We sell detailed pictures of places that customers name, and we need our own small satellites to take them. Each is to be an Earth observation satellite with one telescope camera, powered by sunlight, in a 500 km orbit.

1. Twelve satellites a year.
2. From 500 km: ground sampling of 0.75 m or finer, over a strip at least 2.4 km wide, from 450 to 900 nm.
3. It must hold the camera on one ground point through an overhead pass, also after any one of its pointing drives has failed.
4. Launch mass 80 kg, of which telescope and camera take no more than 30 kg.
5. As launched it must fit a box 900 x 900 mm, centred on the launch ring, and 1,450 mm high from the launcher's face.
6. It mates with our standard 15 inch separation ring, 40 mm high, with 24 M6 bolts on a 381 mm circle. The launcher has two fixed posts, 264 mm either side of the ring's axis, by which separation can be sensed.
7. It must survive 10 g in any direction. Its first natural frequency as launched must be 40 Hz or more.
8. The supply is 22 V nominal. Imaging takes 30 W averaged over a 95 minute orbit, with 150 W for up to twenty minutes at a time. Count on one hour of sun an orbit.
9. Nothing may deploy by itself on the launcher: three independent inhibits. We must be able to charge and test the closed satellite.
10. Radio: UHF and S-band for command, X-band for images, and satellite navigation.
11. Life is five years. The telescope may run 30 K either side of its alignment temperature, and the solar cells' support 60 K warmer than the body.
12. The maker has a general machine shop with sheet metal, welding, casting, moulding, printing and electronics assembly, and buys optics, actuators, composite stock and standard parts from specialist suppliers.

# The design

**A 2.6 m focal length under a 1.45 m roof**

I start with the picture. With 3.45 µm pixels, 0.75 m from 500 km needs 3.45 µm x 500 km / 0.75 m = 2.3 m of focal length. I take 2.6 m, which gives 0.66 m, and 4,096 pixels then cover 2.7 km. A straight lens of that length doesn't fit the height, so the telescope is a folded two-mirror type.

Diffraction sets the aperture. At 650 nm a 300 mm mirror resolves no repeat finer than 0.65 µm x 500 km / 0.3 m = 1.08 m, uncomfortably near the 1.5 m of two 0.75 m pixels. A 380 mm mirror brings this to 0.86 m and still fits inside a 500 mm octagonal frame, so I choose 380 mm. The secondary is 130 mm, 661 mm in front of the primary.

That distance is the touchy one. A change in it moves the focus by about (2.6/0.98)² + 1 = 8 times as much. An aluminium tube grows 661 x 23 µm/m = 15 µm a kelvin, so 30 K would shift the focus by 3.7 mm. My focus lens can correct 0.9 mm. A closed carbon tube would hold still, but it needs a large mould and a lay-up for twelve pieces a year. An open truss of bought carbon tube does the same job with sawn lengths. With titanium ends I estimate under 1 µm a kelvin, or 0.24 mm of focus at 30 K.

Eight 20 mm struts join the bench to a middle ring, and eight 28 mm struts join that to the front ring. At 10 g the front ring carries 650 N. Side shear puts 650 / (4 x 0.384) = 420 N into an upper strut. Overturning adds to the lower ones, so I size all joints for 1 kN. On the lower tube's 84 mm² at its vent hole that is 12 MPa. Stiffness governs, not strength.

Because the truss sets the spacing, bench, rings, vanes and barrel can be plain aluminium, provided that they don't fight it. The barrel's rim stands in a rebate of the middle ring, in cast silicone that keeps it round and shears as it grows. A flat bracket also runs from the bench to the middle ring, so its upper screws slide in slots. The primary stands on three titanium flexures with 1.2 mm blades. At 30 K the bench grows 0.1 mm at their radius. Even if only the 16.6 mm between a blade's fillets bends, that is 3 x 103,000 x 1.2 x 0.1 / 16.6² = 135 MPa, against a yield of about 275. The mirrors' bosses sit in silicone inside titanium rings, so no metal lies on either mirror.

**Carrying the telescope down to the ring**

The body is 570 mm square and 394 mm high: three decks, with an equipment slab below and a payload bay above. The telescope weighs about 29 kg, so 10 g is 2,900 N at 254 mm over the deck. On three feet at 175 mm radius, the worst one lifts with 2,900 x 254 / (1.5 x 175) = 2,800 N, or 70 MPa in each of its two M6 screws. Hexagonal pillars, three of them close to the feet, and four webs lead the load down to the launch ring.

Decks and walls are milled from 6061 plate and pocketed down to 1.5 mm skins. A casting would need patterns, thicker skins and machining at every joint, which twelve a year don't repay. The same holds for most of the satellite: milled, turned, sawn or laser-cut, without moulds or dies. The barrel is rolled and welded. Pocket corners have radii for a cutter, and dowels bring decks and walls back to the same place.

**Three panels that open once**

Imaging uses 30 W x 1.58 h = 47 Wh an orbit. One body-sized panel carries four strings of 22 V (hot) and 0.5 A, so it collects 44 Wh in an hour of sun: less than the camera alone needs. Cells on further body faces would look away from the sun. Three panels in one plane give 132 Wh, so one panel is fixed to the front and two wings fold back along the sides.

The stowed wing must pass 40 Hz. At 11 mm thick I estimate 44 Hz. At the fixed panel's 6 mm it would have (6/11)³ = 0.16 of the stiffness, and even at half the mass it would drop to about 25 Hz.

Motors on the hinges would add electronics for one movement, so springs open the wings. Each gives 0.11 N m open and 0.25 N m stowed, two to a wing. They have to beat dry bronze bushes, the latch pin's rubbing and the cable loop, whose drag is still to be measured cold against the open pair's 0.22 N m. A tapered pin in the upper hinge wedges the open wing against its stop screws, and a proximity switch in the lower hinge reports it.

At the tip, a cone sits in a cup, pulled in with 400 ± 60 N by disc springs. Half a 2.6 kg wing at 10 g is 130 N, and two rubber snubbers at the outer corners push back with 100 N, so the cone stays seated. A puller draws the pin from its eye: 2 x 0.1 x 460 = 92 N with its dry film, 280 N if the film is gone, against 600 N available.

The fixed panel's corner screws stand 312 mm from its middle, where 60 K moves them 0.44 mm. Its slots allow 0.8 mm.

**Turning the whole body**

Following a ground point takes 7.6 / 500 = 0.0152 rad/s. As a uniform bar 1.28 m by 0.57 m, 85.5 kg has 14 kg m²; the open wings add 2. So I need 0.24 N m s. Three wheels would do until one fails. Four, tilted 30° from the telescope's axis, still give 0.707 x 0.6 = 0.42 N m s about the body's sideways axes with one dead, and 0.42 / 1.41 = 0.30 about the worst diagonal.

Each wheel is a steel bell on two preloaded bearings, driven directly. The motor needs 33 mN m / 28 = 1.2 A of its 1.5 A, and at 6,000 rpm it generates 17.6 V of the 22 V. An 18 V pack leaves hardly any torque there, but a pass with one wheel dead needs only 0.24 / 0.30 = 80 % of that speed, or 14 V. Torque rods unload the wheels. Two star trackers look out of the rear wall, canted 25° away from the Earth.

The focus carriage weighs about 0.25 kg and runs on two rods. A stepper with a 1 mm lead screw gives 30 N; weight on the ground and a 4 N spring plunger ask for a few newtons. The screw locks itself, so there is no brake.

**Power, wiring and inhibits**

Forty-eight 18650 cells give 22 V and 24 Ah, about 520 Wh. The 150 W pass takes 50 Wh. From a pack run down to 18 V it draws 150 / 18 = 8.3 A, where the model's 7 A outlet stops at 126 W. So the camera's outlet must give 9 A, through a 12 A fuse; its four pins each way are good for 3 A each. With all outlets loaded the battery will then give 19 A, and 21 A while a puller fires, so its 20 A main fuse must become 25 A. The arming plug and two separation switches stand in series in the pin pullers' circuit, one of them in its return, and also hold every outlet dead. An umbilical socket charges and tests the closed satellite.

Milled trays stack into two blocks, each with its plugs on one face. The harness rises in front of them and enters the bay through a window. Leads to the wings, telescope, whips and antenna shelf part at feed-through connectors, so a side wall comes off without cutting wire. Each wing's lead crosses the hinge in a slack loop.

I buy mirrors, lenses, cells, motors, pullers, gyro, antennas and connectors.

**Building it, and getting back in**

Wheels, battery, circuit boards and camera are built aside; the trays are filled one by one as they are stacked. The telescope goes together from the bench up: corrector, baffle, primary, barrel, lower struts, middle ring, upper struts, front ring. After alignment the pins are bonded and the silicone is cast. Telescope, camera and trackers go on the top deck; the two lower levels join from below; then come walls, the remaining antennas and wings. To take the primary out, one lifts the telescope off its deck, removes the bracket, disconnects lamp and mirror heater, cuts the silicone and unbolts the truss from under the bench.

**Check against the brief**

The lighter structure, the larger camera outlet and main fuse, and the stronger latch pin called for below are still missing from the model that follows; it can't be released for building until they are in.

- Volume: met; nothing needs a mould or die of its own.
- Sampling and strip: met, 0.66 m and 2.7 km. The lenses and the six-band filter are made for 450 to 900 nm.
- Pointing: to be tested. With one wheel lost there is at least 0.30 N m s against about 0.24, but the wheels have no isolators, so jitter must be measured.
- Mass: missed. I estimate 85.5 kg against 80. Decks, walls and wheel mounts must together lose at least 5.5 kg, by more pockets and thinner ribs; the satellite's 45 Hz, the stowed wing's 44 Hz and the top deck's 130 MPa must then be worked out again, and the satellite weighed. Telescope and camera, at about 29 kg, aren't yet shown to be within 30: an estimate can be 1 kg out, so they must be added up piece by piece before release, then weighed.
- Launch box: met, 788 x 701 mm over whips and folded wings, 1,283 mm high. To any side of the ring's axis it reaches 394 mm at most, of 450.
- Ring and posts: met, with a 40 mm ring, 24 M6 screws on 381 mm and a switch 264 mm to either side.
- 10 g and 40 Hz: to be tested. I estimate 44 Hz for a stowed wing without its snubbers, 45 Hz for the satellite as a whole, and a peak of 130 MPa in the top deck against a yield of 276.
- Power: missed as drawn. From an 18 V pack the camera's 7 A outlet gives 7 x 18 = 126 W of the 150 W; raised to 9 A, behind a 25 A main fuse, it will give 162 W. The 30 W average takes 22 minutes with the panels facing the sun; what the rest of the satellite draws is to be measured.
- Inhibits and ground charging: met. With the arming plug in for launch, the two switches and each puller's own transistor remain. The umbilical's 3 A fills the 24 Ah pack in 8 hours.
- Radio: all four services are fitted; ranges are to be tested.
- Temperature: focus and panel travel are met by the sums above; the whole goes to thermal vacuum.
- Five years: to be tested, above all the wheel bearings' lubrication.

Two points stay open. The tall baffle shades the primary out to 134 mm from its axis; that leaves 1 - (134/190)² = 50 %, and 45 % with the calibration lamp. I estimate a contrast of only 0.13 at the pixel's pitch, so real detail is coarser than 0.66 m. The buyer has yet to say whether that is enough; if not, the baffle must shade less. And the latch pin, in the wing's 21 N m rebound, works at about 560 MPa of its 600 MPa yield. That leaves only 7 %, so the pin needs a thicker nose or harder steel, and its stress must be worked out again before release.

design.py (build123d, millimetres) builds the pieces and their assembly, and ends with product, the parts list, where each made piece names the folder of its shop programs. Its other words: bodies: what moves as one, the first standing still; joins: how the copies of a body hold; joints: a tree, each at 0 in the pose drawn; after: joints that move first; stops: copies that meet at the end of a range; couples: gears, screws, belts and cables; springs: their two ends; cables: drawn only; order: each copy with the way it comes from, and how far; show: about six seconds of the product at work; bends: pressed aside as the other moves; yearly: how many are made in a year; spec: the ratings, loads, sizes and flows of such a product; drives: what moves each axis; tools: tool points with their payload; balances: it walks, flies, swims or balances; unit: two parts of one bought reducer or screw. Part 1 of 5:

FILE: design.py
"""Earth observation satellite: avionics slab, payload bay, open-truss telescope and three-panel array."""

from functools import cache
from math import asin, cos, degrees, dist, hypot, pi, radians, sin, sqrt, tan

from build123d import *


X, Y, Z = Vector(1, 0, 0), Vector(0, 1, 0), Vector(0, 0, 1)

# Metric screws: pitch, clearance hole, counterbore (diameter, depth), cap head diameter
FINE = {12: 1}  # sensors, switches and connectors have fine threads
PITCH = {2.5: 0.45, 3: 0.5, 4: 0.7, 5: 0.8, 6: 1, 8: 1.25, **FINE}
CLEAR = {2.5: 2.9, 3: 3.4, 4: 4.5, 5: 5.5, 6: 6.6}
SINK = {2.5: (5, 2.8), 3: (6, 3.2), 4: (7.5, 4.2), 5: (9.5, 5.2), 6: (11, 6.2)}
HEAD = {2.5: 4.5, 3: 5.5, 4: 7, 5: 8.5, 6: 10}
EDGE_BREAK = 0.3  # the open edges of the large pieces are broken at 45 degrees, and the small ones outside are tumbled
CONE_HEAD = 2.24  # ISO 10642 head over thread diameter
PEG = (3, 10)  # ISO 2338 dowels, pressed half into a reamed hole
PEG_DEPTH = PEG[1] / 2 + 0.5
PEG_SLIP, LEAF_PEG_SLIP, PEG_SLOT = 3.1, 3.05, 4.5  # of each pair, one slips into a round hole and the other into a slot along their line


def corners(a, b, x=0, y=0):
    """The four corners, a and b from a middle."""
    return [(x + i * a, y + j * b) for i in (1, -1) for j in (1, -1)]


def polar(r, angle):
    return (r * cos(radians(angle)), r * sin(radians(angle)))


def bolt_circle(r, count, start=0):
    return [polar(r, start + 360 * k / count) for k in range(count)]


def turned_by(spots, angle):
    return [(x * cos(radians(angle)) - y * sin(radians(angle)), x * sin(radians(angle)) + y * cos(radians(angle))) for x, y in spots]


def moved_to(spots, at):
    return [(at[0] + x, at[1] + y) for x, y in spots]


def level(spots, z):
    return [(x, y, z) for x, y in spots]


# ---- Bus: three decks, four webs, four walls
BUS, WALL, DECK_T, WEB_H, WEB_T = 570, 8, 10, 182, 8
INNER = BUS - 2 * WALL
RING_H, RING_FLANGE = 40, 7  # launch ring
RING_BOLTS = bolt_circle(381 / 2, 24, 7.5)
BASE_Z = RING_H
MID_Z = BASE_Z + DECK_T + WEB_H
TOP_Z = MID_Z + DECK_T + WEB_H
SLAB_FLOOR, BAY_FLOOR, DECK = BASE_Z + DECK_T, MID_Z + DECK_T, TOP_Z + DECK_T
BUS_H = DECK - BASE_Z
GRID, CELL_W, CELL_R, SKIN = 50, 46, 8, 1.5  # lightening pockets
WEB_AT, WEB_L = 200, INNER - 1  # webs
WEB_SCREWS = (-250, -100, -5, 5, 100, 250)
WEB_PEGS, WALL_PEGS = (-265, 265), (-180, 180)
HOIST_POINTS = corners(260, 260)  # M8 for four lifting eyes, which come off before launch
DRIVER_HOLE = 11  # in the middle deck, over each screw of the avionics stack
PILLAR_AF, SLAB_PILLARS, BAY_PILLARS = 13, [(186, 0), (-186, 0)], [(23, -188), (180, 110), (-182, 70)]  # lead the telescope's load to the launch ring
WEB_BAYS = ((175, 138, 80), (57, 74, 40))  # middle, pocket width, harness window width
WEB_RAIL, WEB_WINDOW_H = 8, 140
EDGE_SCREWS = (-225, -75, 75, 225)
DECK_LINES = tuple(z + DECK_T / 2 for z in (BASE_Z, MID_Z, TOP_Z))
CORNER_SCREWS = (100, 242.5, 385)  # clear of the hinges, so that a side wall comes off with its wing
ISO_PITCH, ISO_SIDE, ISO_RIB, ISO_R, ISO_Z, ISO_ROWS = 50, 58, 3, 4, 247, 3  # isogrid of the bay walls
SIDE_ISO_FROM, REAR_ISO_FROM, ISO_COLUMNS = -235, -250, 10
WALL_CELL_H, SLAB_ROWS, BAY_ROWS = 54, (83, 141, 199), (275, 333, 391)
RADIATOR, RADIATOR_AT = (196, 164, 3), (156, 138)
RADIATOR_SCREWS = corners(90, 74)
RADIATOR_FIELDS, RADIATOR_FIELD = (-57, -19, 19, 57), (164, 34, 1.5)
HARNESS_WINDOW, CAMERA_WINDOW = (-137, 25, 70, 46), 196

# ---- Array: each panel carries four strings of eleven cells
PANEL_W, PANEL_H, PANEL_T, PANEL_Z, PANEL_GAP = 570, 375, 6, 242.5, 27
PANEL_SKIN, PANEL_CELL, PANEL_WASHER = 1.2, 48, 2
WING_T = 11  # stowed between its hinges and its hold-down, a wing's first mode lies over 40 Hz
MARGIN_W, MARGIN_POCKETS = 22, [(266, y) for y in (-100, -50, 50, 100)] + [(-266, y) for y in (-155, 0, 155)]
CELL, CELL_CROP, CELL_PITCH, CELL_COUNT = (40, 80, 0.4), 12, (45, 85), (11, 4)
STRING_ROWS = [(k - 1.5) * CELL_PITCH[1] for k in range(CELL_COUNT[1])]
FILM_T = 0.5
FEED_D, FEED_HOLES = 5, [(x, y) for y in (-145, -50, 50, 145) for x in (-230, 230)]
# The centre panel grows 0.44 mm at its corners when it is 60 K warmer than the bus. It slides on PTFE washers, along slots that point
# at its middle; each shoulder screw presses it down with 110 N through a silicone washer
PANEL_SCREWS = corners(268, 160) + [(0, 179), (0, -179)]
PANEL_SCREW, PANEL_PAD_T, PANEL_SLIDE, PANEL_PLAY = (4, 7, 6, 6, 10, 2), 1.6, 0.8, 0.3  # thread, shoulder and head, each with its length
PANEL_RECESS = PANEL_WASHER + PANEL_T - PANEL_SCREW[3] + PANEL_PAD_T
TERMINAL, WING_TERMINAL, CENTRE_TERMINAL = (40, 30, 8), (-175, 0), (-175, -50)

# ---- Wing hinge, from its axis: x outward, y rearward, z along the pin
HINGE_X, HINGE_Y, HINGE_DZ, HINGE_L = (BUS + PANEL_GAP) / 2, -289, 76, 110
HINGE_WALL, WING_BACK, FOLD = -PANEL_GAP / 2, -11, 90
LEAF_T, WING_LEAF_T, LEAF_W, KNUCKLE_R, PIN_D = 5, 6, 45, 8, 6
LUG_FROM, LUG_TO, KNUCKLE_FROM = 30, 42, 43.2
LEAF_EDGE, SPRING_BED, TAIL = 9.5, -8, -17
LEAF_SCREWS = [(22, 14), (22, -14), (39.5, 48), (39.5, -48)]
LEAF_PEGS = [(39.5, 30), (39.5, -30)]  # bring the two hinges of a wing into line
WING_SCREWS = corners(7.5, 42, 29.5)
STOP_AT = (-13, -36)
BUSH_D, BUSH_L, BUSH_FLANGE = 8, LUG_TO - LUG_FROM, (12, 0.9)
PLAY, PRESS = 0.04, 0.03  # running clearance and interference, both on the shaft
WIRE, COIL_R, COILS, COIL_PITCH, SPRING_LEG, PRELOAD = 1.8, 6.4, 28, 1.9, 24, 70  # 0.11 to 0.25 N m a spring
LEG_SPLAY = (degrees(asin((-HINGE_WALL - LEAF_T - COIL_R - WIRE / 2) / SPRING_LEG)), degrees(asin((-SPRING_BED - COIL_R - WIRE / 2) / SPRING_LEG)))
SPRING_WRAP = 360 * COILS + 90 - sum(LEG_SPLAY)
SPRING_L = COIL_PITCH * SPRING_WRAP / 360
LATCH_X, LATCH_Z, LATCH_BOSS = -1.5, 36, (10.5, 34, 4.5)  # the latch takes the wing's rebound, 21 N m
LATCH_NOSE, LATCH_STEP, LATCH_COLLAR, LATCH_LIFT, LATCH_SEAT, LATCH_THREAD = 6, 18, 1.5, 3.2, 29.5, 8
LATCH_PLUG = LATCH_STEP + LATCH_COLLAR + LATCH_LIFT
LATCH_TAPER, LATCH_TAPER_FROM, LATCH_TIP, LATCH_SPARE = 4, 8.5, 5.2, 0.3  # the nose wedges the wing against its stop screws before the collar lands
LATCH_HOLE, LATCH_TAIL, LATCH_GROOVE = (6.1, 3.85), (3, 43), (2.2, 39, 41)  # diameter, depth; diameter, end; diameter, from, to
SWITCH_D, SWITCH_PITCH, SWITCH_FACE, SWITCH_L = 5, 0.5, KNUCKLE_R + 0.3, 38  # IEC 60947-5-2 proximity switch, M5 x 0.5; 0.44 from the lug on its axis, and sure to 0.8
LATCH_COIL = (0.45, 4.5, 6, 14)  # wire, outside, active coils, free length
WING_X = HINGE_X + PANEL_GAP / 2 + PANEL_W / 2
STOWED_GAP = PANEL_GAP / 2 - WING_BACK
# Hold-down, in the bare margin at the wing's tip. The puller's pin crosses a hexagonal draw eye, which cannot turn in the dowelled cone.
# A screw from the cells' side is then run home on its shoulder: this squeezes five disc springs by 1 mm, to 400 +- 60 N, whatever its torque.
# At 460 N the dry-filmed pin draws with 90 N, and with 280 N if the film is gone; the puller gives 600. Eye and springs stand as when stowed
HOLD_X = 255
CUP, CUP_Y, CUP_SCREWS = (26, 44, 18), HINGE_Y + WING_X - HINGE_X + HOLD_X, corners(8, 16)
CUP_SEAT, CUP_BORE, PULLER_Z, PULLER_STROKE, RELEASE_D = 18, 9, 11, 12, 4
PULLER_D, PULLER_L, PULLER_NOSE, PULLER_FORCE = 20, 80, 10, 600
CONE_D, CONE_PILOT, CONE_RECESS, CONE_PEG, CONE_PEG_AT = 24, (14, 1.5), (10, 1), (2, 6), 9.5
DRAW_AF, DRAW_PLAY, DRAW_L, DRAW_HOLE, DRAW_WASHER = 7, 0.1, 20, 4.2, (9, 5.2, 2)  # the washer catches the eye when the pin lets go
DRAW_SCREW, DRAW_SPRINGS = (4, 6, 5, 9, 9, 2.5), (12, 5.2, 3.75)  # thread, shoulder and head, each with its length; outside, bore, height as squeezed
DRAW_Z = DRAW_WASHER[2] - CONE_PILOT[1]
DRAW_SEAT = DRAW_SCREW[3] - DRAW_Z - DRAW_SPRINGS[2]
SNUBBERS, SNUBBER_PAD, SNUBBER_PRESS, SNUBBER_STUD = [(265, 165), (265, -165)], (12, 8), 1, (5.8, 1.5)  # press the stowed wing's outer corners with 50 N each, of which 10 g takes 6
SNUBBER_L = STOWED_GAP + SNUBBER_PRESS - SNUBBER_PAD[1]
WING_LEAD_HOLE, SWITCH_HOLE, PULLER_HOLE = (-262, 254), (-220, PANEL_Z - HINGE_DZ), (CUP_Y, 112)

# ---- Telescope, heights from the deck; its own x points at the bracket
SCOPE_TURN = -22.5
OCTAGON, PAD_H, FLANGE_Z, BENCH_Z = 500, 1, 9, 22
# The carbon struts and their titanium ends set the mirrors' distance; it changes by under 1 um a kelvin, and the focus drive covers 100 K each way.
BARREL_D, BARREL_T = 400, 2
MID_RING_Z, MID_RING_T, REBATE = 316, 6, 3.5
RIM_GAP, RIM_ROOM = 1, 1  # round the barrel's rim and over it, in the middle ring's rebate
BARREL_OUT = BARREL_D + 2 * BARREL_T
RIM_PAD = (BARREL_OUT + 2 * RIM_GAP, BARREL_OUT, REBATE - RIM_ROOM)  # outside, bore, height: cast silicone keeps the rim round, and shears as the barrel grows
FRONT_Z, FRONT_H, FRONT_AF, FRONT_BORE, FRONT_FLANGE = 798, 25, 506, 410, 4
GROOVE_CUTTER, GROOVE_PATH, GROOVE_SPAN = 125, 276, 55
FRONT_POCKETS, FRONT_BAND, FRONT_POCKET_DEPTH = 16, (211, 250), 2
NODE_R, NODE_ANGLE, PIN_H = 240, 22.5, 22
CLEVIS_W, CLEVIS_FOOT, CLEVIS_GAP, CLEVIS_LUG, CLEVIS_R = 56, 8, 20, 8, 20
CLEVIS_SCREWS = [(0, 20), (0, -20)]
END_NODES = [90 * k - NODE_ANGLE for k in range(4)]
MID_NODES = [90 * k + NODE_ANGLE for k in range(4)]
UPPER_D, LOWER_D, STRUT_WALL = 28, 20, 1.5
UPPER_PINS = (MID_RING_Z + MID_RING_T + PIN_H, FRONT_Z - PIN_H)
LOWER_PINS = (MID_RING_Z - PIN_H, FLANGE_Z + PIN_H)
NECK_D, EYE_T, EYE_TIP, EYE_FLAT, EYE_ROOT, COLLAR_AT, SPIGOT_L = 16, 9.9, 10, 28, 4, 50, 25
INNER_R, OUTER_R = NODE_R - CLEVIS_GAP / 4, NODE_R + CLEVIS_GAP / 4
FEET = (60, 180, 300)  # pads under the bench, and the flexures over them
FOOT_R, FOOT_PAD, FLEXURE_R = 175, (24, 64), 140
FOOT_SCREWS = [p for a in FEET for p in turned_by([(FOOT_R, 22), (FOOT_R, -22)], a)]
FOOT_DOWELS, DOWEL, DOWEL_HOLE = [polar(FOOT_R, a) for a in FEET], (5, 16), 5.1  # shut in between two blind holes
BENCH_POCKETS, BENCH_BAND, BENCH_SKIN = [30 * k for k in range(12) if 30 * k not in FEET], (94, 188), 3
BENCH_LEADS = (polar(112, -30), polar(112, 150))
FLEXURE_W, FLEXURE_H, FLEXURE_FOOT, FLEXURE_TOP, FLEXURE_BLADE = 30, 41, (16, 12), (46, 4), 1.2  # the blades give 0.1 mm for 30 K of the bench
FLEXURE_SCREWS, PAD_SCREWS, MIRROR_PAD = [(0, 9), (0, -9)], [(17, 0), (-17, 0)], (44, 12)
# No metal lies on a mirror's back: each is held by bosses in titanium rings, in a silicone gap that takes up the ring's growth
PRIMARY_BOSS, SECONDARY_BOSS, GLASS_CLEAR = (24, 12), (30, 14), 1
PAD_BORE, MOUNT_BORE = 24.3, 30.4
# Optics: a Ritchey-Chretien pair, two corrector lenses and a focus lens give 2.6 m of focal length, and a ray spot under 2.5 um (rms diameter)
# over the whole sensor from 450 to 900 nm. From 500 km a pixel of 3.45 um covers 0.66 m and the sensor 2.7 km. Baffle and lamp leave 45 % of the
# aperture open, from 134 mm off the axis outward, so diffraction limits the contrast at the pixel's pitch to 0.13
PRIMARY_D, PRIMARY_HOLE, PRIMARY_T, PRIMARY_CURVE = 380, 152, 36, 1960  # both mirrors are drawn as spheres
PRIMARY_Z = BENCH_Z + FLEXURE_H + MIRROR_PAD[1] + GLASS_CLEAR
BAFFLE_D, BAFFLE_WALL, BAFFLE_TOP, BAFFLE_FOOT = 146, 2, 560, 4
BAFFLE_L = BAFFLE_TOP - BENCH_Z - BAFFLE_FOOT
BAFFLE_SCREWS, BAFFLE_STOPS, STOP_BORE = bolt_circle(81, 4, 45), (220, 370, 520), 96  # the last stop hides the Earth round the secondary housing
LENS_D, LENS_T, LENS_SEATS, CELL_H, CELL_BORE, CELL_SCREWS = 56, 8, (10, 48), 70, 56, bolt_circle(41, 4)  # corrector
LENS_CLEAR, CONVEX_CURVE, CONCAVE_CURVE = 48, 200, 1500
HUB_D, HUB_Z, HUB_H, HUB_FLAT, CAP = 140, 771, 75, 68.5, (150, 3)
BULKHEAD, HUB_PILOT, HUB_SCREWS, CAP_SCREWS = (38, 43), 40, bolt_circle(29, 3, 90), bolt_circle(66, 4, 45)
SECONDARY_D, SECONDARY_T, SECONDARY_CURVE, MOUNT, SHIM = 130, 18, 1038.7, (70, 10), (10, 5)  # the shims are faced to set tilt and coarse focus
MOUNT_H, MIRROR_HEATER = MOUNT[1] + SHIM[1] + BULKHEAD[1] - BULKHEAD[0], (36, 6, 0.6)
VANE_T, VANE_END, VANE_H, VANE_FOOT, VANE_BOSS = 3, 204, (46, 23), (4, 26), (16, 9)
VANE_HOLES = ((95, 22, 32), (128, 19, 26), (155, 16, 20), (176, 13.5, 15))  # radius, height, diameter
VANE_HUB_SCREWS, VANE_RING_SCREWS = [(31, 8.3), (31, -8.3)], (8.5, 16.5)
HEATER_HOLE = (20, 66)  # across and up the hub's wall
BRACKET_W, BRACKET_T, BRACKET_Z, BRACKET_HOLE = 206, 3, (0.5, 324), 36
BRACKET_HOLES = [(y, 48 + 60 * k) for y in (-42, 42) for k in range(5)]
BRACKET_SCREWS = [(y, z) for z in ((PAD_H + FLANGE_Z) / 2, MID_RING_Z + MID_RING_T / 2) for y in (-50, 50)]
BRACKET_SLOT, SLIDE_SCREW = (4.2, 5.2), (3, 7, 4, BRACKET_T + 0.1, 7, 1.5)  # the upper screws' thread, shoulder and head, each with its length
LAMP_X, LAMP, LAMP_LID, LAMP_BAYS = 173, (60, 156, 42), 2, (-57, -19, 19, 57)
LAMP_LEDGE, LAMP_WINDOW, LAMP_LEAD = 24, (-3, 0), (12, -40)
LAMP_FEET, LAMP_LID_SCREWS = corners(14, 71, -9), corners(23, 71)
LAMP_BOARD, LAMP_BOARD_X, LAMP_BOARD_SCREWS = (46, 128), -2.5, [(0, 59), (0, -59)]

# ---- Camera, z downward from the bench
CAMERA, CAMERA_X, CAMERA_WALL, CAMERA_PLATE = (112, 80, 52), 18, 8, 8
CAMERA_SCREWS = corners(48, 36, CAMERA_X)
GUIDES, GUIDE_L, FOCUS_X, FOCUS_TRAVEL, FOCUS_LEAD = [(40, 20), (40, -20)], 59, 48, 2, 1
CARRIAGE_H, CARRIAGE_T, CARRIAGE_Z, GUIDE_PLAY = 38, 12, 11.1, 0.06
FOCUS_LENS, FOCUS_CLEAR, FOCUS_CURVE = (36, 8), 30, 100  # its travel moves the image 0.9 mm each way
CAMERA_ROOF = CARRIAGE_Z - BUSH_FLANGE[1] - FOCUS_TRAVEL
MOTOR_SCREWS, NUT_SCREWS = corners(11.5, 11.5, FOCUS_X), [(FOCUS_X + 7.5, 0), (FOCUS_X - 7.5, 0)]  # NEMA 11 face
GAP_SENSOR, GAP_SENSOR_D = (55, -22), 12  # a flush eddy-current sensor, M12 x 1, sees the carriage over its whole travel
SENSOR_BOARD, SENSOR_ROOM, SENSOR_SCREWS, SENSOR_PLUG, SENSOR_COVER = 60, 44, corners(25, 25), (0, -15), 12
FILTER = (36, 28, 2)
PLUNGER, PLUNGER_Z = (6, 20, 2), CARRIAGE_Z + CARRIAGE_H / 2  # thread, body, pin; keeps all four bushes on one side of their rods
FOCUS_BOSS = FOCUS_LENS[0] + 8

# ---- Reaction wheel: 33 mN m, 6000 rpm, 0.6 N m s
WHEEL_D, WHEEL_FLOOR, WHEEL_TILT, WHEEL_RISE, MOUNT_WALL = 126, 5, 30, 50, 10
WHEEL_CLUSTER, WHEEL_SPREAD, WHEEL_WAYS = (108, 0), 108, (45, 135, 225, 315)
WHEEL_SCREWS, WHEEL_COVER_SCREWS, WHEEL_BOARD_SCREWS = bolt_circle(58, 4), bolt_circle(58, 3, 45), bolt_circle(20.5, 3, 60)
MOUNT_FEET, MOUNT_LEAD_Z = [(u, v) for u in (32, -24) for v in (53, -53)], -45
MOUNT_LEAD_D = 24  # passes the wheel's plug
BEARING, BEARING_Z = (8, 22, 7), (10, 25)
POST_D, POST_H, MOTOR_Z, MOTOR_H, STATOR_D, MAGNET_D = 30, 39, 24, 12, 52, (53, 62)
FLYWHEEL_D, FLYWHEEL_WEB, HUB_BORE = 100, (41, 46), 10
BELL_D, MAGNET_PLAY = 68, 0.04
TRIM_PLANES, TRIM_WAYS = ((FLYWHEEL_D, 13, 8), (BELL_D, 38.5, 5)), (0, 120, 240)  # diameter, height, wall; set screws balance the finished rotor in two planes
WHEEL_BOARD, WHEEL_BOARD_Z, WHEEL_COVER = (80, 35), 10, (108, 51, 4)
WHEEL_PLUG, MOTOR_PLUG = (-32, 0), (36, 0)
MOTOR_PLUG_REACH, MOTOR_PLUG_AXIS = 8.3, 2.5  # JST PH, side entry: it faces the post, 6 under the rotor, and its wires rise under the standing stator

# ---- Torque rods, star trackers and bought sensors
ROD_L, SADDLE, SADDLE_AT, ROD_AXIS, SADDLE_SCREWS = 170, (36, 10, 22), 75, 14, (12, -12)
ROD_X_AT, ROD_Y_AT, COIL = (0, -240), (150, 100), (24, 136)
TRACKER_AT, TRACKER_YAW, TRACKER_L, TRACKER_FOOT = (70, 181), 30, 42, (88, 6)
TRACKER_CANT, WEDGE_T, WEDGE_SCREWS = 25, 12, corners(22, 9, 0, TRACKER_L / 2)  # turned from the Earth, whose limb then lies 47 degrees off
TRACKER_SCREWS, TRACKER_DROP = corners(38, 13, 0, TRACKER_L / 2), SENSOR_BOARD / 2 + TRACKER_FOOT[1]
TRACKER_WINDOW, LENS_SEAT, HOOD_SEAT, HOOD = (136, 314, 120, 100), 23, 29, (66, 126)
LENS_SHIM = (29, 25.2, 1.2)  # faced to bring the stars to a focus on the pixels, 1.7 over the board
GYRO_AT, GYRO_SCREWS = (100, -125), corners(50, 25)
MAGNETOMETER_AT, MAGNETOMETER_SCREWS = (-150, 200), [(25, 0), (-25, 0)]
SUN_BASE, SUN_DECK, SUN_SIDE, SUN_REAR, SUN_ARRAY, SUN_L = (150, 264), (-262, 150), (30, 212), (57, 120), (-266, 180), 22  # one looks each way
SEPARATION_AT, ARMING_AT, UMBILICAL_AT = [(264, 0), (-264, 0)], (-57, 120), (-57, 160)  # posts on the launcher hold the switches' plungers in

# ---- Battery (6S8P), trays and antennas
BATTERY_AT, BATTERY, BATTERY_SCREWS = (-175, -120), (188, 132, 2), corners(88, 54)
BATTERY_PITCH, BATTERY_CELL, LINK_T, INSULATOR = 20, (18.4, 65), 0.5, (162, 90, 1)
BATTERY_CELLS = [((i - 3.5) * BATTERY_PITCH, (j - 2.5) * BATTERY_PITCH) for j in range(6) for i in range(8)]
HOLDER_H, HOLDER_BAND = 78, 30  # the cells touch only their insulating holder, so the heater's 6 W stay in them
CELLS_Z = BATTERY[2] + (HOLDER_H - BATTERY_CELL[1]) / 2
CELLS_TOP = CELLS_Z + BATTERY_CELL[1]
CELL_NUB, CELL_MASK, BATTERY_HEATER = (6.6, 1.2), (19, 8, 1), (120, 60, 0.6)  # the mask keeps the links off the cans' rims
BATTERY_BOARD, BATTERY_BOARD_SCREWS, BATTERY_PLUG, BATTERY_SIGNAL, STANDOFF_L = (130, 90), corners(59, 39), (-35, 30), (-35, -34), 8
BATTERY_PADS, BATTERY_TAPS = (2.5, 38), 58  # where the pack's wires and the cells' taps meet the board
LINK, LINK_TAB = (158, 38), 92
BOARD_T, SOCKET, PLUG_L, PIN_PITCH, TRAY_COLUMNS = 1.6, (20, 8, 8), 10, 2, 17
POWER_SOCKET, POWER_PLUG_L, POWER_PINS, POWER_PINS_Y = (16, 8, 16), 14, (3.6, -3.6), -33
JACK, JACK_Y, JACK_AXIS, JACK_BARREL, COAX_PLUG = (7, 7, 9.5), -41, 6, (6.35, 12), (9, 14)  # SMA
JACK_PITCH, JACK_GRIP, JACK_LEGS = 25.4 / 36, 4, corners(2.54, 2.54)  # 1/4-36 UNS
TRAY, TRAY_LEDGE, TRAY_LID, TRAY_SCREWS = (160, 100, 25), 7, 2, corners(75, 25)
TRAY_BOARD, TRAY_BOARD_SCREWS, TRAY_SOCKETS, TRAY_SOCKET, TRAY_PLUG_L = (136, 91), corners(64, 38), (-32, 32), (38, 14, 16), 18
TRAY_FLOOR, HEAT_PAD = 2, (36, 24, 0.5)
STACK_AT, PAYLOAD_AT = (-175, 125), (-75, -125)
PATCH, PATCH_SCREWS, PATCH_FEED, BASE_PATCHES = (64, 8), corners(25, 25), 10, [(-125, 25), (-25, -25)]
SHELF_W, SHELF_T, SHELF_REACH, SHELF_LEG, SHELF_Z, SHELF_R = 140, 3, 90, 45, 425, 4
SHELF_PATCHES, SHELF_SCREWS, SHELF_LEAD_Z = [(-35, 54), (35, 54)], [(x, -33) for x in (-50, 0, 50)], 340
THROUGH_L, THROUGH_HEAD, CABLE_SLEEVE = 16, (16, 3), (6, 3.5, 7)  # feed-through connectors; outside, bore, length
WHIP_L, WHIP_FOOT, WHIP_SCREWS, WHIP_LEAD = 125, (28, 45, 12), (-25, -50), (225, 225)

# ---- Pins of the trays' sockets. Each lead has some columns of two pins; a column carries one net, or a pair
POWER, ATTITUDE, COMPUTER, RADIO, DOWNLINK, MEMORY = range(6)
GND, FIVE, BUS_RAIL, CAN, LOCAL_CAN, I2C = "GND", "+5V", "VBUS", ("CANH", "CANL"), ("LOCAL_H", "LOCAL_L"), ("SCL", "SDA")
SIDES, WHEEL_NAMES = ("right", "left"), [f"wheel {k + 1}" for k in range(4)]
FEED, SUN_PINS = [BUS_RAIL, BUS_RAIL, GND, GND], [(GND, "SUN"), I2C]
COMPUTER_FEED, LINK_PINS = [CAN, (GND, FIVE), (GND, "ARMED_BUS")], [CAN, ("LINK_A", "LINK_B"), ("LINK_Y", "LINK_Z")]
PACK_PINS, LAMP_PINS = [(GND, "HEATER"), ("PACK_IN", "PACK_OUT")], [("LAMP_LIGHT", "LAMP_HEAT"), (GND, "LAMP")]
FIRE_BUS, FIRE_RETURN = "FIRE_BUS", "FIRE_RETURN"
INHIBITS = {"arming": [("ARM_FEED", "CHAIN")], "right separation": [("CHAIN", FIRE_BUS)], "left separation": [(FIRE_RETURN, GND)]}
CAMERA_PINS = [(GND, FIVE), *((f"LANE{k}_P", f"LANE{k}_N") for k in range(5)), CAN]
DOWNLINK_PINS = [BUS_RAIL, GND, CAN, ("X_CLOCK_P", "X_CLOCK_N"), ("X_DATA_P", "X_DATA_N")]
PINOUTS = {
    POWER: (
        {"centre array": ["ARRAY1", GND], "umbilical": [(GND, "CHARGER"), CAN], "attitude": ["ATTITUDE", "ATTITUDE", GND, GND], "right puller": [(FIRE_RETURN, "PULLER1")],
         **INHIBITS, "left puller": [(FIRE_RETURN, "PULLER2")], "radio": [GND, CAN, (GND, FIVE), (GND, "RADIO")]},
        {"memory": ["PAYLOAD", "PAYLOAD", GND, GND], "heater": [(GND, "HEATER")], "battery": PACK_PINS, "lamp": LAMP_PINS, "computer": COMPUTER_FEED,
         "right array": ["ARRAY2", GND], "left array": [GND, GND, "ARRAY3"]},
    ),
    ATTITUDE: (
        {"power": FEED, **{name: [(GND, f"WHEEL{k + 1}"), LOCAL_CAN] for k, name in enumerate(WHEEL_NAMES)}, "rod x": [("ROD_X_A", "ROD_X_B")], "computer": [CAN]},
        {"rod y": [("ROD_Y_A", "ROD_Y_B")], "rod z": [("ROD_Z_A", "ROD_Z_B")], "gyro": [(GND, FIVE), ("GYRO_A", "GYRO_B"), ("GYRO_Y", "GYRO_Z")],
         "magnetometer": [(GND, FIVE), I2C], **{f"{side} tracker": [(GND, FIVE), LOCAL_CAN] for side in SIDES}},
    ),
    COMPUTER: (
        {**{f"{side} wing": [(side.upper(), side.upper() + "_FEED"), GND] for side in SIDES}, "left sun": SUN_PINS, "array sun": SUN_PINS, "rear sun": SUN_PINS, "attitude": [CAN]},
        {"memory": LINK_PINS, "deck sun": SUN_PINS, "right sun": SUN_PINS, "base sun": SUN_PINS, "power": COMPUTER_FEED},
    ),
    RADIO: ({"power": [GND, CAN, (GND, FIVE), (GND, BUS_RAIL)]},),
    DOWNLINK: ({"memory": DOWNLINK_PINS},),
    MEMORY: (
        {"downlink": DOWNLINK_PINS, "power": FEED, "computer": LINK_PINS},
        {"camera": CAMERA_PINS, "focus motor": [("PHASE1_A", "PHASE1_B"), ("PHASE2_A", "PHASE2_B")], "focus sensor": [(GND, FIVE), (GND, "GAP")]},
    ),
}
JACKS = {RADIO: {"right whip": -4, "left whip": 10, "navigation": 24, "base patch": 38, "shelf patch": 52}, DOWNLINK: {"x-band": 38}}  # x of each coaxial jack
PEDESTALS = {RADIO: (28, -6), DOWNLINK: (28, -6), MEMORY: (16, -8)}  # with a thin pad, they lead the heat of both transmitters and of the image memory to their trays


# ---- Features, each acting on the part that is being built
UP = (Align.CENTER, Align.CENTER, Align.MIN)
DOWN = (Align.CENTER, Align.CENTER, Align.MAX)


def seat(at, way=Z):
    """A place whose z points along way."""
    return Location(Plane(origin=at, z_dir=way))


def drill(mouths, way, d, depth):
    """Holes into a face that looks along way."""
    with Locations(*[seat(m, way) for m in mouths]):
        Cylinder(d / 2, depth, align=DOWN, mode=Mode.SUBTRACT)


def tap(mouths, way, m, depth):
    """Blind threads, drilled three pitches deeper."""
    drill(mouths, way, m - PITCH[m], depth + 3 * PITCH[m])
    drill(mouths, way, m, depth)


def peg_holes(mouths, way):
    drill(mouths, way, PEG[0], PEG_DEPTH)


def slot(mouth, way, along, width, length, depth):
    """A slot with round ends in a face that looks along way."""
    with BuildSketch(Plane(mouth, along, way)) as outline:
        SlotOverall(length, width)
    extrude(outline.sketch, amount=-depth, mode=Mode.SUBTRACT)


def peg_seats(mouths, way, d=PEG_SLIP):
    """For the free ends of pairs of dowels: a slip hole, and a slot that points at it."""
    drill(mouths[::2], way, d, PEG_DEPTH)
    for first, second in zip(mouths[::2], mouths[1::2]):
        slot(second, way, Vector(second) - Vector(first), d, PEG_SLOT, PEG_DEPTH)


def counterbore(mouths, way, m, depth):
    drill(mouths, way, CLEAR[m], depth)
    drill(mouths, way, *SINK[m])


def countersink(mouths, way, m, depth):
    drill(mouths, way, CLEAR[m], depth)
    r = CONE_HEAD * m / 2
    with Locations(*[seat(p, way) for p in mouths]):
        Cone(m / 2, r, r - m / 2, align=DOWN, mode=Mode.SUBTRACT)


def slab(spots, w, h, z0, z1, r=0, plane=Plane.XY, mode=Mode.ADD):
    """Rectangles with round corners, from z0 to z1 of a plane."""
    with BuildSketch(plane.offset(z0)) as outline:
        with Locations(*spots):
            RectangleRounded(w, h, r) if r else Rectangle(w, h)
    extrude(outline.sketch, amount=z1 - z0, dir=plane.z_dir, mode=mode)


def pocket(spots, w, h, z0, z1, r=0, plane=Plane.XY):
    slab(spots, w, h, z0, z1, r, plane, Mode.SUBTRACT)


def polygon(points, r=0):
    face = Face(Wire.make_polygon(points))
    return face.fillet_2d(r, face.vertices()) if r else face


def prism(faces, z0, z1, plane=Plane.XY, mode=Mode.ADD):
    extrude([plane.offset(z0).location * f for f in faces], amount=z1 - z0, dir=plane.z_dir, mode=mode)


def turn(profile, mode=Mode.ADD):
    """A body of revolution from a closed list of (diameter, z)."""
    with BuildSketch(Plane.XZ) as half:
        Polygon(*[(d / 2, z) for d, z in profile], align=None)
    revolve(half.sketch, Axis.Z, mode=mode)


def sleeve(outer, inner, z0, z1, edge=0):
    """A plain ring, with lead-in chamfers outside if edge is given."""
    rim = [(outer - 2 * edge, z0), (outer, z0 + edge), (outer, z1 - edge), (outer - 2 * edge, z1)] if edge else [(outer, z0), (outer, z1)]
    turn([(inner, z0), *rim, (inner, z1)])


def near(shape, spots):
    """The vertex nearest to each spot."""
    return [shape.vertices().sort_by_distance((*p, 0))[0] for p in spots]


def free_cells(xs, ys, w, h, r, holes):
    """The middles of those pockets of a grid that leave a wall round every hole (x, y, d)."""
    gap = lambda cx, cy, x, y: hypot(max(abs(x - cx) - w / 2 + r, 0), max(abs(y - cy) - h / 2 + r, 0)) - r
    return [(cx, cy) for cx in xs for cy in ys if all(gap(cx, cy, x, y) > d / 2 + 1.2 for x, y, d in holes)]


def sized(spots, d):
    return [(x, y, d) for x, y in spots]


def inset_triangle(points, rib, r):
    """The pocket that leaves half a rib along each side of a triangle."""
    a, b, c = (Vector(*p) for p in points)
    sides = ((b - c).length, (c - a).length, (a - b).length)
    middle = (a * sides[0] + b * sides[1] + c * sides[2]) / sum(sides)
    inradius = (b - a).cross(c - a).length / sum(sides)
    return polygon([middle + (p - middle) * (1 - rib / 2 / inradius) for p in (a, b, c)], r)


def isogrid(start, keep_out=()):
    """Triangular pockets between upright ribs; none reaches into a box (x, y, w, h) of keep_out."""
    faces = []
    for column in range(ISO_COLUMNS):
        edge = lambda k: start + (column + (column + k) % 2) * ISO_PITCH
        for k in range(-1, 2 * ISO_ROWS):
            points = [(edge(j), ISO_Z + min(max(j, 0), 2 * ISO_ROWS) * ISO_SIDE / 2) for j in (k, k + 1, k + 2)]
            xs, ys = zip(*points)
            if not any(min(xs) < x + w / 2 and max(xs) > x - w / 2 and min(ys) < y + h / 2 and max(ys) > y - h / 2 for x, y, w, h in keep_out):
                faces.append(inset_triangle(points, ISO_RIB, ISO_R))
    return faces


def spaced(count, pitch):
    return [(k - (count - 1) / 2) * pitch for k in range(count)]


# ---- Frames of the sub-assemblies
SCOPE = Pos(0, 0, DECK) * Rot(0, 0, SCOPE_TURN)
HUB = SCOPE * Pos(0, 0, HUB_Z)
LAMP_FRAME = SCOPE * Pos(LAMP_X, 0, MID_RING_Z + MID_RING_T)
CAMERA_FRAME = SCOPE * Pos(0, 0, PAD_H) * Rot(180, 0, 0)
CARRIAGE = CAMERA_FRAME * Pos(0, 0, CARRIAGE_Z)
CAMERA_BACK = CAMERA_FRAME * Pos(0, 0, CAMERA[2] + CAMERA_PLATE)
RIGHT_WALL = Location(Plane((INNER / 2, 0, 0), Y, X))
LEFT_WALL = Location(Plane((-INNER / 2, 0, 0), -Y, -X))
FRONT_WALL = Location(Plane((0, -INNER / 2, 0), X, -Y))
REAR_WALL = Location(Plane((0, INNER / 2, 0), -X, Y))
SIDE_WALLS = ((RIGHT_WALL, 1), (LEFT_WALL, -1))
WEBS = [Location(Plane((0, y + WEB_T / 2, SLAB_FLOOR + WEB_H / 2), X, -Y)) for y in (WEB_AT, -WEB_AT)]
WEBS += [Location(Plane((s * (WEB_AT + WEB_T / 2), 0, BAY_FLOOR + WEB_H / 2), Y * -s, X * -s)) for s in (1, -1)]
CENTRE_PANEL = Location(Plane((0, -BUS / 2 - PANEL_WASHER, PANEL_Z), X, -Y))
WINGS = [Location(Plane((s * WING_X, HINGE_Y + WING_BACK, PANEL_Z), X * s, -Y)) for s in (1, -1)]
FRONTS = [CENTRE_PANEL * Pos(0, 0, PANEL_T), *(w * Pos(0, 0, WING_T) * Rot(0, 0, a) for w, a in zip(WINGS, (0, 180)))]
HINGES = [Pos(s * HINGE_X, HINGE_Y, PANEL_Z + dz) * Rot(0, 90 - 90 * s, 0) for s in (1, -1) for dz in (HINGE_DZ, -HINGE_DZ)]
LATCHES = [h * seat((LATCH_X, 0, LATCH_Z), Y) for h in HINGES]
CUPS = [wall * Pos(s * CUP_Y, PANEL_Z, WALL) for wall, s in SIDE_WALLS]
PULLERS = [cup * seat((0, -CUP[1] / 2, PULLER_Z), Y) for cup in CUPS]
CONES = [wing * Pos(HOLD_X, 0) * Rot(180, 0, 0) for wing in WINGS]
SNUBBER_POSTS = [wing * Pos(*p) * Rot(180, 0, 0) for wing in WINGS for p in SNUBBERS]
RADIATORS = [wall * Pos(s * RADIATOR_AT[0], RADIATOR_AT[1], WALL) for wall, s in SIDE_WALLS]
WHEEL_FEET = [Pos(*WHEEL_CLUSTER, SLAB_FLOOR) * Rot(0, 0, a) * Pos(WHEEL_SPREAD, 0, 0) for a in WHEEL_WAYS]
WHEEL_ON_FOOT = Rot(0, WHEEL_TILT, 0) * Pos(0, 0, WHEEL_RISE)
WHEELS = [foot * WHEEL_ON_FOOT for foot in WHEEL_FEET]
RODS = [Pos(*ROD_X_AT, SLAB_FLOOR) * Rot(0, 0, 90), Pos(*ROD_Y_AT, BAY_FLOOR), WEBS[2] * Pos(0, 0, WEB_T)]
WEDGES = [Pos(s * TRACKER_AT[0], TRACKER_AT[1], TOP_Z) * Rot(0, 0, -s * TRACKER_YAW) for s in (1, -1)]
TRACKER_ON_WEDGE = Pos(0, 0, -WEDGE_T) * Rot(-TRACKER_CANT, 0, 0) * Pos(0, 0, -TRACKER_DROP) * Location(Plane((0, 0, 0), -X, Y))
TRACKERS = [wedge * TRACKER_ON_WEDGE for wedge in WEDGES]
SENSORS = [CAMERA_BACK, *(t * Rot(0, 180, 0) for t in TRACKERS)]
BATTERY_FRAME = Pos(*BATTERY_AT, SLAB_FLOOR)
BATTERY_TOP = BATTERY_FRAME * Pos(0, 0, BATTERY[2] + HOLDER_H)
STACKS = [(Pos(*STACK_AT, SLAB_FLOOR), 4), (Pos(*PAYLOAD_AT, BAY_FLOOR) * Rot(0, 0, 180), 2)]
TRAYS = [stack * Pos(0, 0, k * TRAY[2]) for stack, count in STACKS for k in range(count)]
SHELF = Pos(0, BUS / 2, SHELF_Z)
PATCHES = [*(Pos(*p, BASE_Z) * Rot(180, 0, 0) for p in BASE_PATCHES), *(SHELF * Pos(*p) for p in SHELF_PATCHES)]
WHIP_FEET = [Pos(s * BUS / 2, BUS / 2, BASE_Z) * Rot(0, 0, 90 - 45 * s) * Rot(90, 0, 0) for s in (1, -1)]


def spot(frame, *point):
    return (frame * Pos(*point)).position


def plan(frames, points):
    """Where points of some frames lie, seen from above."""
    return [(round(p.X, 3), round(p.Y, 3)) for frame in frames for point in points for p in [spot(frame, *point)]]


SADDLE_HOLES = [(x, y) for y in (SADDLE_AT, -SADDLE_AT) for x in SADDLE_SCREWS]
LOWER_WEB_SCREWS = [(x, y) for y in (WEB_AT, -WEB_AT) for x in WEB_SCREWS]
UPPER_WEB_SCREWS = [(y, x) for x, y in LOWER_WEB_SCREWS]
LOWER_WEB_PEGS = [(x, y) for y in (WEB_AT, -WEB_AT) for x in WEB_PEGS]
UPPER_WEB_PEGS = [(y, x) for x, y in LOWER_WEB_PEGS]
WALL_PEG_HOLES = [(x, DECK_LINES[0]) for x in WALL_PEGS]
WHIP_LEADS = [(s * WHIP_LEAD[0], WHIP_LEAD[1]) for s in (1, -1)]
WALL_SCREWS = [(x, z) for z in DECK_LINES for x in EDGE_SCREWS]
SIDE_SCREWS = [(s * (BUS - WALL) / 2, z) for s in (1, -1) for z in CORNER_SCREWS]
CLEVIS_HOLES = lambda nodes: [p for a in nodes for p in turned_by(moved_to(CLEVIS_SCREWS, (NODE_R, 0)), a)]
FLEXURE_HOLES = [p for a in FEET for p in turned_by(moved_to(FLEXURE_SCREWS, (FLEXURE_R, 0)), a)]


# ---- Bus structure
def deck_plate():
    """A square plate, tapped in its edges for the walls."""
    slab([(0, 0)], INNER, INNER, 0, DECK_T)
    for way in (X, Y, -X, -Y):
        tap([way * INNER / 2 + Z.cross(way) * s + Z * DECK_T / 2 for s in EDGE_SCREWS], way, 4, 10)


def deck_pockets(holes, z0=0, z1=DECK_T - SKIN):
    """Pockets on one side, wherever no hole needs metal."""
    pocket(free_cells(spaced(10, GRID), spaced(10, GRID), CELL_W, CELL_W, CELL_R, holes), CELL_W, CELL_W, z0, z1, CELL_R)


@cache
def make_base_plate():
    m4 = plan(RODS[:1], SADDLE_HOLES) + plan(WHIP_FEET, [(s, 0) for s in WHIP_SCREWS])
    m5 = moved_to(BATTERY_SCREWS, BATTERY_AT) + moved_to(TRAY_SCREWS, STACK_AT)
    sunk = LOWER_WEB_SCREWS + plan(WHEEL_FEET, MOUNT_FEET)
    with BuildPart() as part:
        deck_plate()
        for spots, d in ((RING_BOLTS, 6), (m4, 4), (m5, 5), ([SUN_BASE, *SEPARATION_AT, *WHIP_LEADS], 12), (plan(PATCHES[:2], PATCH_SCREWS), CLEAR[3])):
            drill(level(spots, 0), -Z, d, DECK_T)
        drill(level(BASE_PATCHES, 0), -Z, PATCH_FEED, DECK_T)
        peg_seats(level(LOWER_WEB_PEGS, DECK_T), Z)
        for way in (X, Y, -X, -Y):
            peg_holes([way * INNER / 2 + Z.cross(way) * s + Z * DECK_T / 2 for s in WALL_PEGS], way)
        counterbore(level(sunk, 0), -Z, 4, DECK_T)
        counterbore(level(SLAB_PILLARS, 0), -Z, 5, DECK_T)
        deck_pockets(sized(RING_BOLTS, 6) + sized(m4 + m5, 5) + sized(sunk, SINK[4][0]) + sized(SLAB_PILLARS + WHIP_LEADS, PILLAR_AF), SKIN, DECK_T)
    return part.part


@cache
def make_middle_deck():
    m4 = plan(RODS[1:2], SADDLE_HOLES) + moved_to(GYRO_SCREWS, GYRO_AT) + moved_to(MAGNETOMETER_SCREWS, MAGNETOMETER_AT)
    x, y, w, h = HARNESS_WINDOW
    heat_sink = sized(plan([TRAYS[DOWNLINK]], [PEDESTALS[DOWNLINK]]), HEAT_PAD[0])
    with BuildPart() as part:
        deck_plate()
        pocket([(x, y)], w, h, 0, DECK_T, CELL_R)
        drill(level(m4, 0), -Z, 4, DECK_T)
        drill(level(moved_to(TRAY_SCREWS, PAYLOAD_AT), 0), -Z, 5, DECK_T)
        counterbore(level(LOWER_WEB_SCREWS, DECK_T), Z, 4, DECK_T)
        counterbore(level(UPPER_WEB_SCREWS, 0), -Z, 4, DECK_T)
        counterbore(level(SLAB_PILLARS, DECK_T), Z, 5, DECK_T)
        counterbore(level(BAY_PILLARS, 0), -Z, 5, DECK_T)
        drill(level(moved_to(TRAY_SCREWS, STACK_AT), 0), -Z, DRIVER_HOLE, DECK_T)
        peg_seats(level(LOWER_WEB_PEGS, 0), -Z)
        peg_seats(level(UPPER_WEB_PEGS, DECK_T), Z)
        deck_pockets(sized(m4, 4) + sized(LOWER_WEB_SCREWS + UPPER_WEB_SCREWS, SINK[4][0]) + sized(SLAB_PILLARS + BAY_PILLARS, PILLAR_AF) + [(x, y, 10)] + heat_sink)
    return part.part


@cache
def make_top_deck():
    feet, dowels = turned_by(FOOT_SCREWS, SCOPE_TURN), turned_by(FOOT_DOWELS, SCOPE_TURN)
    wedges = plan(WEDGES, WEDGE_SCREWS)
    with BuildPart() as part:
        deck_plate()
        pocket([(0, 0)], CAMERA_WINDOW, CAMERA_WINDOW, 0, DECK_T, CELL_R)
        for spots, d in ((feet, CLEAR[6]), (HOIST_POINTS, 8), ([SUN_DECK], 12)):
            drill(level(spots, 0), -Z, d, DECK_T)
        counterbore(level(UPPER_WEB_SCREWS + wedges, DECK_T), Z, 4, DECK_T)
        peg_seats(level(UPPER_WEB_PEGS, 0), -Z)
        counterbore(level(BAY_PILLARS, DECK_T), Z, 5, DECK_T)
        drill(level(dowels, DECK_T), Z, DOWEL_HOLE, DOWEL[1] / 2)
        deck_pockets(sized(feet, HEAD[6]) + sized(dowels, 5) + sized(UPPER_WEB_SCREWS + wedges, SINK[4][0]) + sized(BAY_PILLARS, PILLAR_AF) + sized(corners(GRID, GRID), GRID))
    return part.part


@cache
def make_pillar():
    with BuildPart() as part:
        hexagon(PILLAR_AF, 0, WEB_H)
        for z, way in ((0, -Z), (WEB_H, Z)):
            tap([(0, 0, z)], way, 5, 13)
    return part.part


@cache
def make_web():
    with BuildPart() as part:
        slab([(0, 0)], WEB_L, WEB_H, 0, WEB_T)
        for x, w, window in WEB_BAYS:
            pocket([(x, 0), (-x, 0)], w, WEB_H - 2 * WEB_RAIL, SKIN, WEB_T, CELL_R)
            pocket([(x, 0), (-x, 0)], window, WEB_WINDOW_H, 0, SKIN, 16)
        drill(level(SADDLE_HOLES, 0), -Z, 4, WEB_T)
        for way in (Y, -Y):
            tap([way * WEB_H / 2 + Vector(x, 0, WEB_T / 2) for x in WEB_SCREWS], way, 4, 12)
            peg_holes([way * WEB_H / 2 + Vector(x, 0, WEB_T / 2) for x in WEB_PEGS], way)
    return part.part


def wall_plate(width):
    """A wall: y is the height over the launch face, z points outward."""
    slab([(0, BASE_Z + BUS_H / 2)], width, BUS_H, 0, WALL)
    counterbore(level(WALL_SCREWS, WALL), Z, 4, WALL)
    peg_seats(level(WALL_PEG_HOLES, 0), -Z)


def wall_pockets(rows, holes):
    pocket(free_cells(spaced(10, GRID), rows, CELL_W, WALL_CELL_H, CELL_R, holes), CELL_W, WALL_CELL_H, 0, WALL - SKIN, CELL_R)


def corner_threads():
    for way in (X, -X):
        tap([way * INNER / 2 + Vector(0, z, WALL / 2) for z in CORNER_SCREWS], way, 3, 9)

@cache
def make_right_wall():
    on_leaves = lambda spots: [(HINGE_Y + y, PANEL_Z + dz + z) for dz in (HINGE_DZ, -HINGE_DZ) for y, z in spots]
    m4 = on_leaves(LEAF_SCREWS) + moved_to(CUP_SCREWS, (CUP_Y, PANEL_Z)) + moved_to(RADIATOR_SCREWS, RADIATOR_AT)
    m12 = [SUN_SIDE, WING_LEAD_HOLE, SWITCH_HOLE, PULLER_HOLE]
    with BuildPart() as part:
        wall_plate(BUS)
        counterbore(level(SIDE_SCREWS, WALL), Z, 3, WALL)
        for spots, d in ((m4, 4), (m12, 12)):
            drill(level(spots, WALL), Z, d, WALL)
        peg_seats(level(on_leaves(LEAF_PEGS), WALL), Z, LEAF_PEG_SLIP)
        wall_pockets(SLAB_ROWS, sized(m4 + on_leaves(LEAF_PEGS), PEG_SLOT) + sized(m12, 12))
        prism(isogrid(SIDE_ISO_FROM, [(CUP_Y, PANEL_Z, *CUP[:2])]), SKIN, WALL, mode=Mode.SUBTRACT)
    return part.part


@cache
def make_left_wall():
    right = make_right_wall()
    with BuildPart() as part:
        add(right)
        mirror(about=Plane.YZ, mode=Mode.REPLACE)
    return part.part


@cache
def make_front_wall():
    m4, window = moved_to(PANEL_SCREWS, (0, PANEL_Z)), moved_to([CENTRE_TERMINAL], (0, PANEL_Z))
    with BuildPart() as part:
        wall_plate(INNER)
        pocket(window, TERMINAL[0] + 6, TERMINAL[1] + 16, 0, WALL, CELL_R)
        drill(level(m4, WALL), Z, 4, WALL)
        drill([(*SUN_ARRAY, WALL)], Z, 14, WALL)
        corner_threads()
        wall_pockets(SLAB_ROWS + BAY_ROWS, sized(window, 36) + sized(m4, 4))
    return part.part


@cache
def make_rear_wall():
    """Seen from behind, so its x runs against the satellite's."""
    x, z, w, h = TRACKER_WINDOW
    windows, shelf = [(x, z), (-x, z)], moved_to(SHELF_SCREWS, (0, SHELF_Z))
    units, leads = [(-px, pz) for px, pz in (SUN_REAR, ARMING_AT, UMBILICAL_AT)], [(px, SHELF_LEAD_Z) for px, _ in SHELF_PATCHES]
    with BuildPart() as part:
        wall_plate(INNER)
        pocket(windows, w, h, 0, WALL, 30)
        drill(level(units + leads, WALL), Z, 12, WALL)
        drill(level(shelf, WALL), Z, 4, WALL)
        corner_threads()
        wall_pockets(SLAB_ROWS, sized(units, 12))
        prism(isogrid(REAR_ISO_FROM, [(*p, w, h) for p in windows] + [(*p, 12, 12) for p in leads + shelf]), SKIN, WALL, mode=Mode.SUBTRACT)
    return part.part


@cache
def make_radiator():
    w, h, t = RADIATOR
    with BuildPart() as part:
        slab([(0, 0)], w, h, 0, t, 4)
        pocket([(0, y) for y in RADIATOR_FIELDS], *RADIATOR_FIELD[:2], t - RADIATOR_FIELD[2], t, CELL_R)
        drill(level(RADIATOR_SCREWS, t), Z, CLEAR[4], t)
    return part.part


@cache
def make_antenna_shelf():
    """Its top face is z = 0"""
    t = SHELF_T
    with BuildPart() as part:
        with BuildSketch(Plane.YZ) as section:
            Polygon((0, -SHELF_LEG), (t, -SHELF_LEG), (t, -t), (SHELF_REACH, -t), (SHELF_REACH, 0), (0, 0), align=None)
            fillet(near(section, [(t, -t)]), SHELF_R)
            fillet(near(section, [(0, 0)]), SHELF_R + t)
        extrude(amount=SHELF_W / 2, both=True)
        drill(level([p for at in SHELF_PATCHES for p in moved_to(PATCH_SCREWS, at)], 0), Z, CLEAR[3], t)
        drill(level(SHELF_PATCHES, 0), Z, PATCH_FEED, t)
        drill([(x, t, z) for x, z in SHELF_SCREWS], Y, CLEAR[4], t)
    return part.part


@cache
def make_whip_foot():
    """A gusset round the bus's lower corner, which is its origin; x runs diagonally outward."""
    reach, high, t = WHIP_FOOT
    with BuildPart() as part:
        with BuildSketch(Plane.XY.offset(-t / 2)) as side:
            Polygon((-58, -10), (reach, -10), (reach, 10), (8, high), (4, high), (4, 0), (-58, 0), align=None)
            fillet(near(side, [(4, 0)]), 3.5)
        extrude(amount=t)
        drill([(x, -10, 0) for x in WHIP_SCREWS], -Y, CLEAR[4], 10)
        drill([(12, 0, t / 2)], Z, 11, t)
        drill([(reach, 0, 0)], X, 6, reach - 12)
    return part.part


def panel_plate(width, t, holes):
    slab([(0, 0)], width, PANEL_H, 0, t)
    drill(level(FEED_HOLES, t), Z, FEED_D, t)
    pocket(free_cells(spaced(10, GRID), spaced(7, GRID), PANEL_CELL, PANEL_CELL, CELL_R, holes), PANEL_CELL, PANEL_CELL, 0, t - PANEL_SKIN, CELL_R)


@cache
def make_centre_panel():
    with BuildPart() as part:
        panel_plate(PANEL_W - 1, PANEL_T, sized([CENTRE_TERMINAL], 2))
        for at in PANEL_SCREWS:
            for width, depth in ((PANEL_SCREW[2] + PANEL_PLAY, PANEL_T), (PANEL_SCREW[4] + 1, PANEL_RECESS)):
                slot((*at, PANEL_T), Z, Vector(at), width, width + 2 * PANEL_SLIDE, depth)
        drill([(SUN_ARRAY[0], SUN_ARRAY[1] - PANEL_Z, PANEL_T)], Z, 12, PANEL_T)
    return part.part


@cache
def make_wing_panel():
    leaves = [p for dz in (HINGE_DZ, -HINGE_DZ) for p in moved_to(WING_SCREWS, (HINGE_X - WING_X, dz))]
    with BuildPart() as part:
        panel_plate(PANEL_W, WING_T, [(*WING_TERMINAL, 2), (HOLD_X, 0, CONE_D)])
        pocket(MARGIN_POCKETS, MARGIN_W, PANEL_CELL, 0, WING_T - PANEL_SKIN, CELL_R)
        countersink(level(leaves, WING_T), Z, 4, WING_T)
        drill([(HOLD_X, 0, WING_T)], Z, DRAW_SPRINGS[0] + 0.5, WING_T - DRAW_SEAT)
        drill([(HOLD_X, 0, WING_T)], Z, DRAW_SCREW[2] + 0.5, WING_T)
        drill([(HOLD_X, 0, 0)], -Z, CONE_PILOT[0] + 0.1, CONE_PILOT[1])
        drill([(HOLD_X + CONE_PEG_AT, 0, 0)], -Z, CONE_PEG[0] + 0.1, CONE_PEG[1] / 2 + 0.5)
        drill(level(SNUBBERS, WING_T), Z, 4, WING_T)
    return part.part


@cache
def make_insulating_film():
    """Lies under the cells, with vents at their cropped corners."""
    (px, py), (columns, rows), c = CELL_PITCH, CELL_COUNT, CELL_CROP
    with BuildPart() as part:
        slab([(0, 0)], px * columns, py * rows, 0, FILM_T)
        vents = [polygon([(x + px / 2 - c, y), (x + px / 2, y - c), (x + px / 2, y + c)]) for x in spaced(columns, px) for y in spaced(rows + 1, py)]
        prism(vents, 0, FILM_T, mode=Mode.SUBTRACT)
        drill(level(FEED_HOLES, FILM_T), Z, FEED_D, FILM_T)
    return part.part


@cache
def make_cell_string():
    (w, h, t), c = CELL, CELL_CROP
    outline = [(-w / 2, -h / 2), (w / 2 - c, -h / 2), (w / 2, c - h / 2), (w / 2, h / 2 - c), (w / 2 - c, h / 2), (-w / 2, h / 2)]
    with BuildPart() as part:
        prism([polygon(moved_to(outline, (x, 0))) for x in spaced(CELL_COUNT[0], CELL_PITCH[0])], 0, t)
        slab([(0, 0)], CELL_PITCH[0] * (CELL_COUNT[0] - 1), 2, 0, t)
    return part.part


@cache
def make_panel_terminal():
    with BuildPart() as part:
        slab([(0, 0)], *TERMINAL[:2], -TERMINAL[2], 0, 2)
    return part.part


@cache
def make_panel_washer():
    with BuildPart() as part:
        sleeve(14, PANEL_SCREW[2] + 0.2, 0, PANEL_WASHER)
    return part.part


@cache
def make_fixed_leaf():
    face, (boss_from, boss_to, boss_x), half = HINGE_WALL + LEAF_T, LATCH_BOSS, HINGE_L / 2
    with BuildPart() as part:
        with BuildSketch(Plane.XY.offset(-half)) as end:
            Polygon((HINGE_WALL, TAIL - 1), (face, TAIL - 1), (face, -KNUCKLE_R), (0, -KNUCKLE_R), (boss_x, 0), (boss_x, boss_to), (face, boss_to), (face, LEAF_W), (HINGE_WALL, LEAF_W), align=None)
            Circle(KNUCKLE_R)
            fillet(near(end, [(face, -KNUCKLE_R), (boss_x, KNUCKLE_R)]), 3.2)
        extrude(amount=HINGE_L)
        with BuildSketch(Plane.YZ.offset(face)) as gap:
            Polygon((TAIL - 1, -KNUCKLE_FROM), (LEAF_W, -KNUCKLE_FROM), (LEAF_W, LUG_FROM), (boss_from, LUG_FROM), (boss_from, KNUCKLE_FROM), (TAIL - 1, KNUCKLE_FROM), align=None)
            fillet(near(gap, [(boss_from, KNUCKLE_FROM)]), 3.2)
        extrude(amount=KNUCKLE_R - face, mode=Mode.SUBTRACT)
        drill([(0, 0, half)], Z, PIN_D, HINGE_L)
        drill([(face, y, z) for y, z in LEAF_SCREWS], X, CLEAR[4], LEAF_T)
        drill([(face, y, z) for y, z in LEAF_PEGS], X, PEG[0], LEAF_T)
        drill([(face, *STOP_AT)], X, 4, LEAF_T)
        for d, floor in ((LATCH_NOSE, boss_from), (LATCH_THREAD - PITCH[LATCH_THREAD], LATCH_STEP - LATCH_SPARE), (LATCH_THREAD, LATCH_PLUG - 2)):
            drill([(LATCH_X, boss_to, LATCH_Z)], Y, d, boss_to - floor)
    return part.part
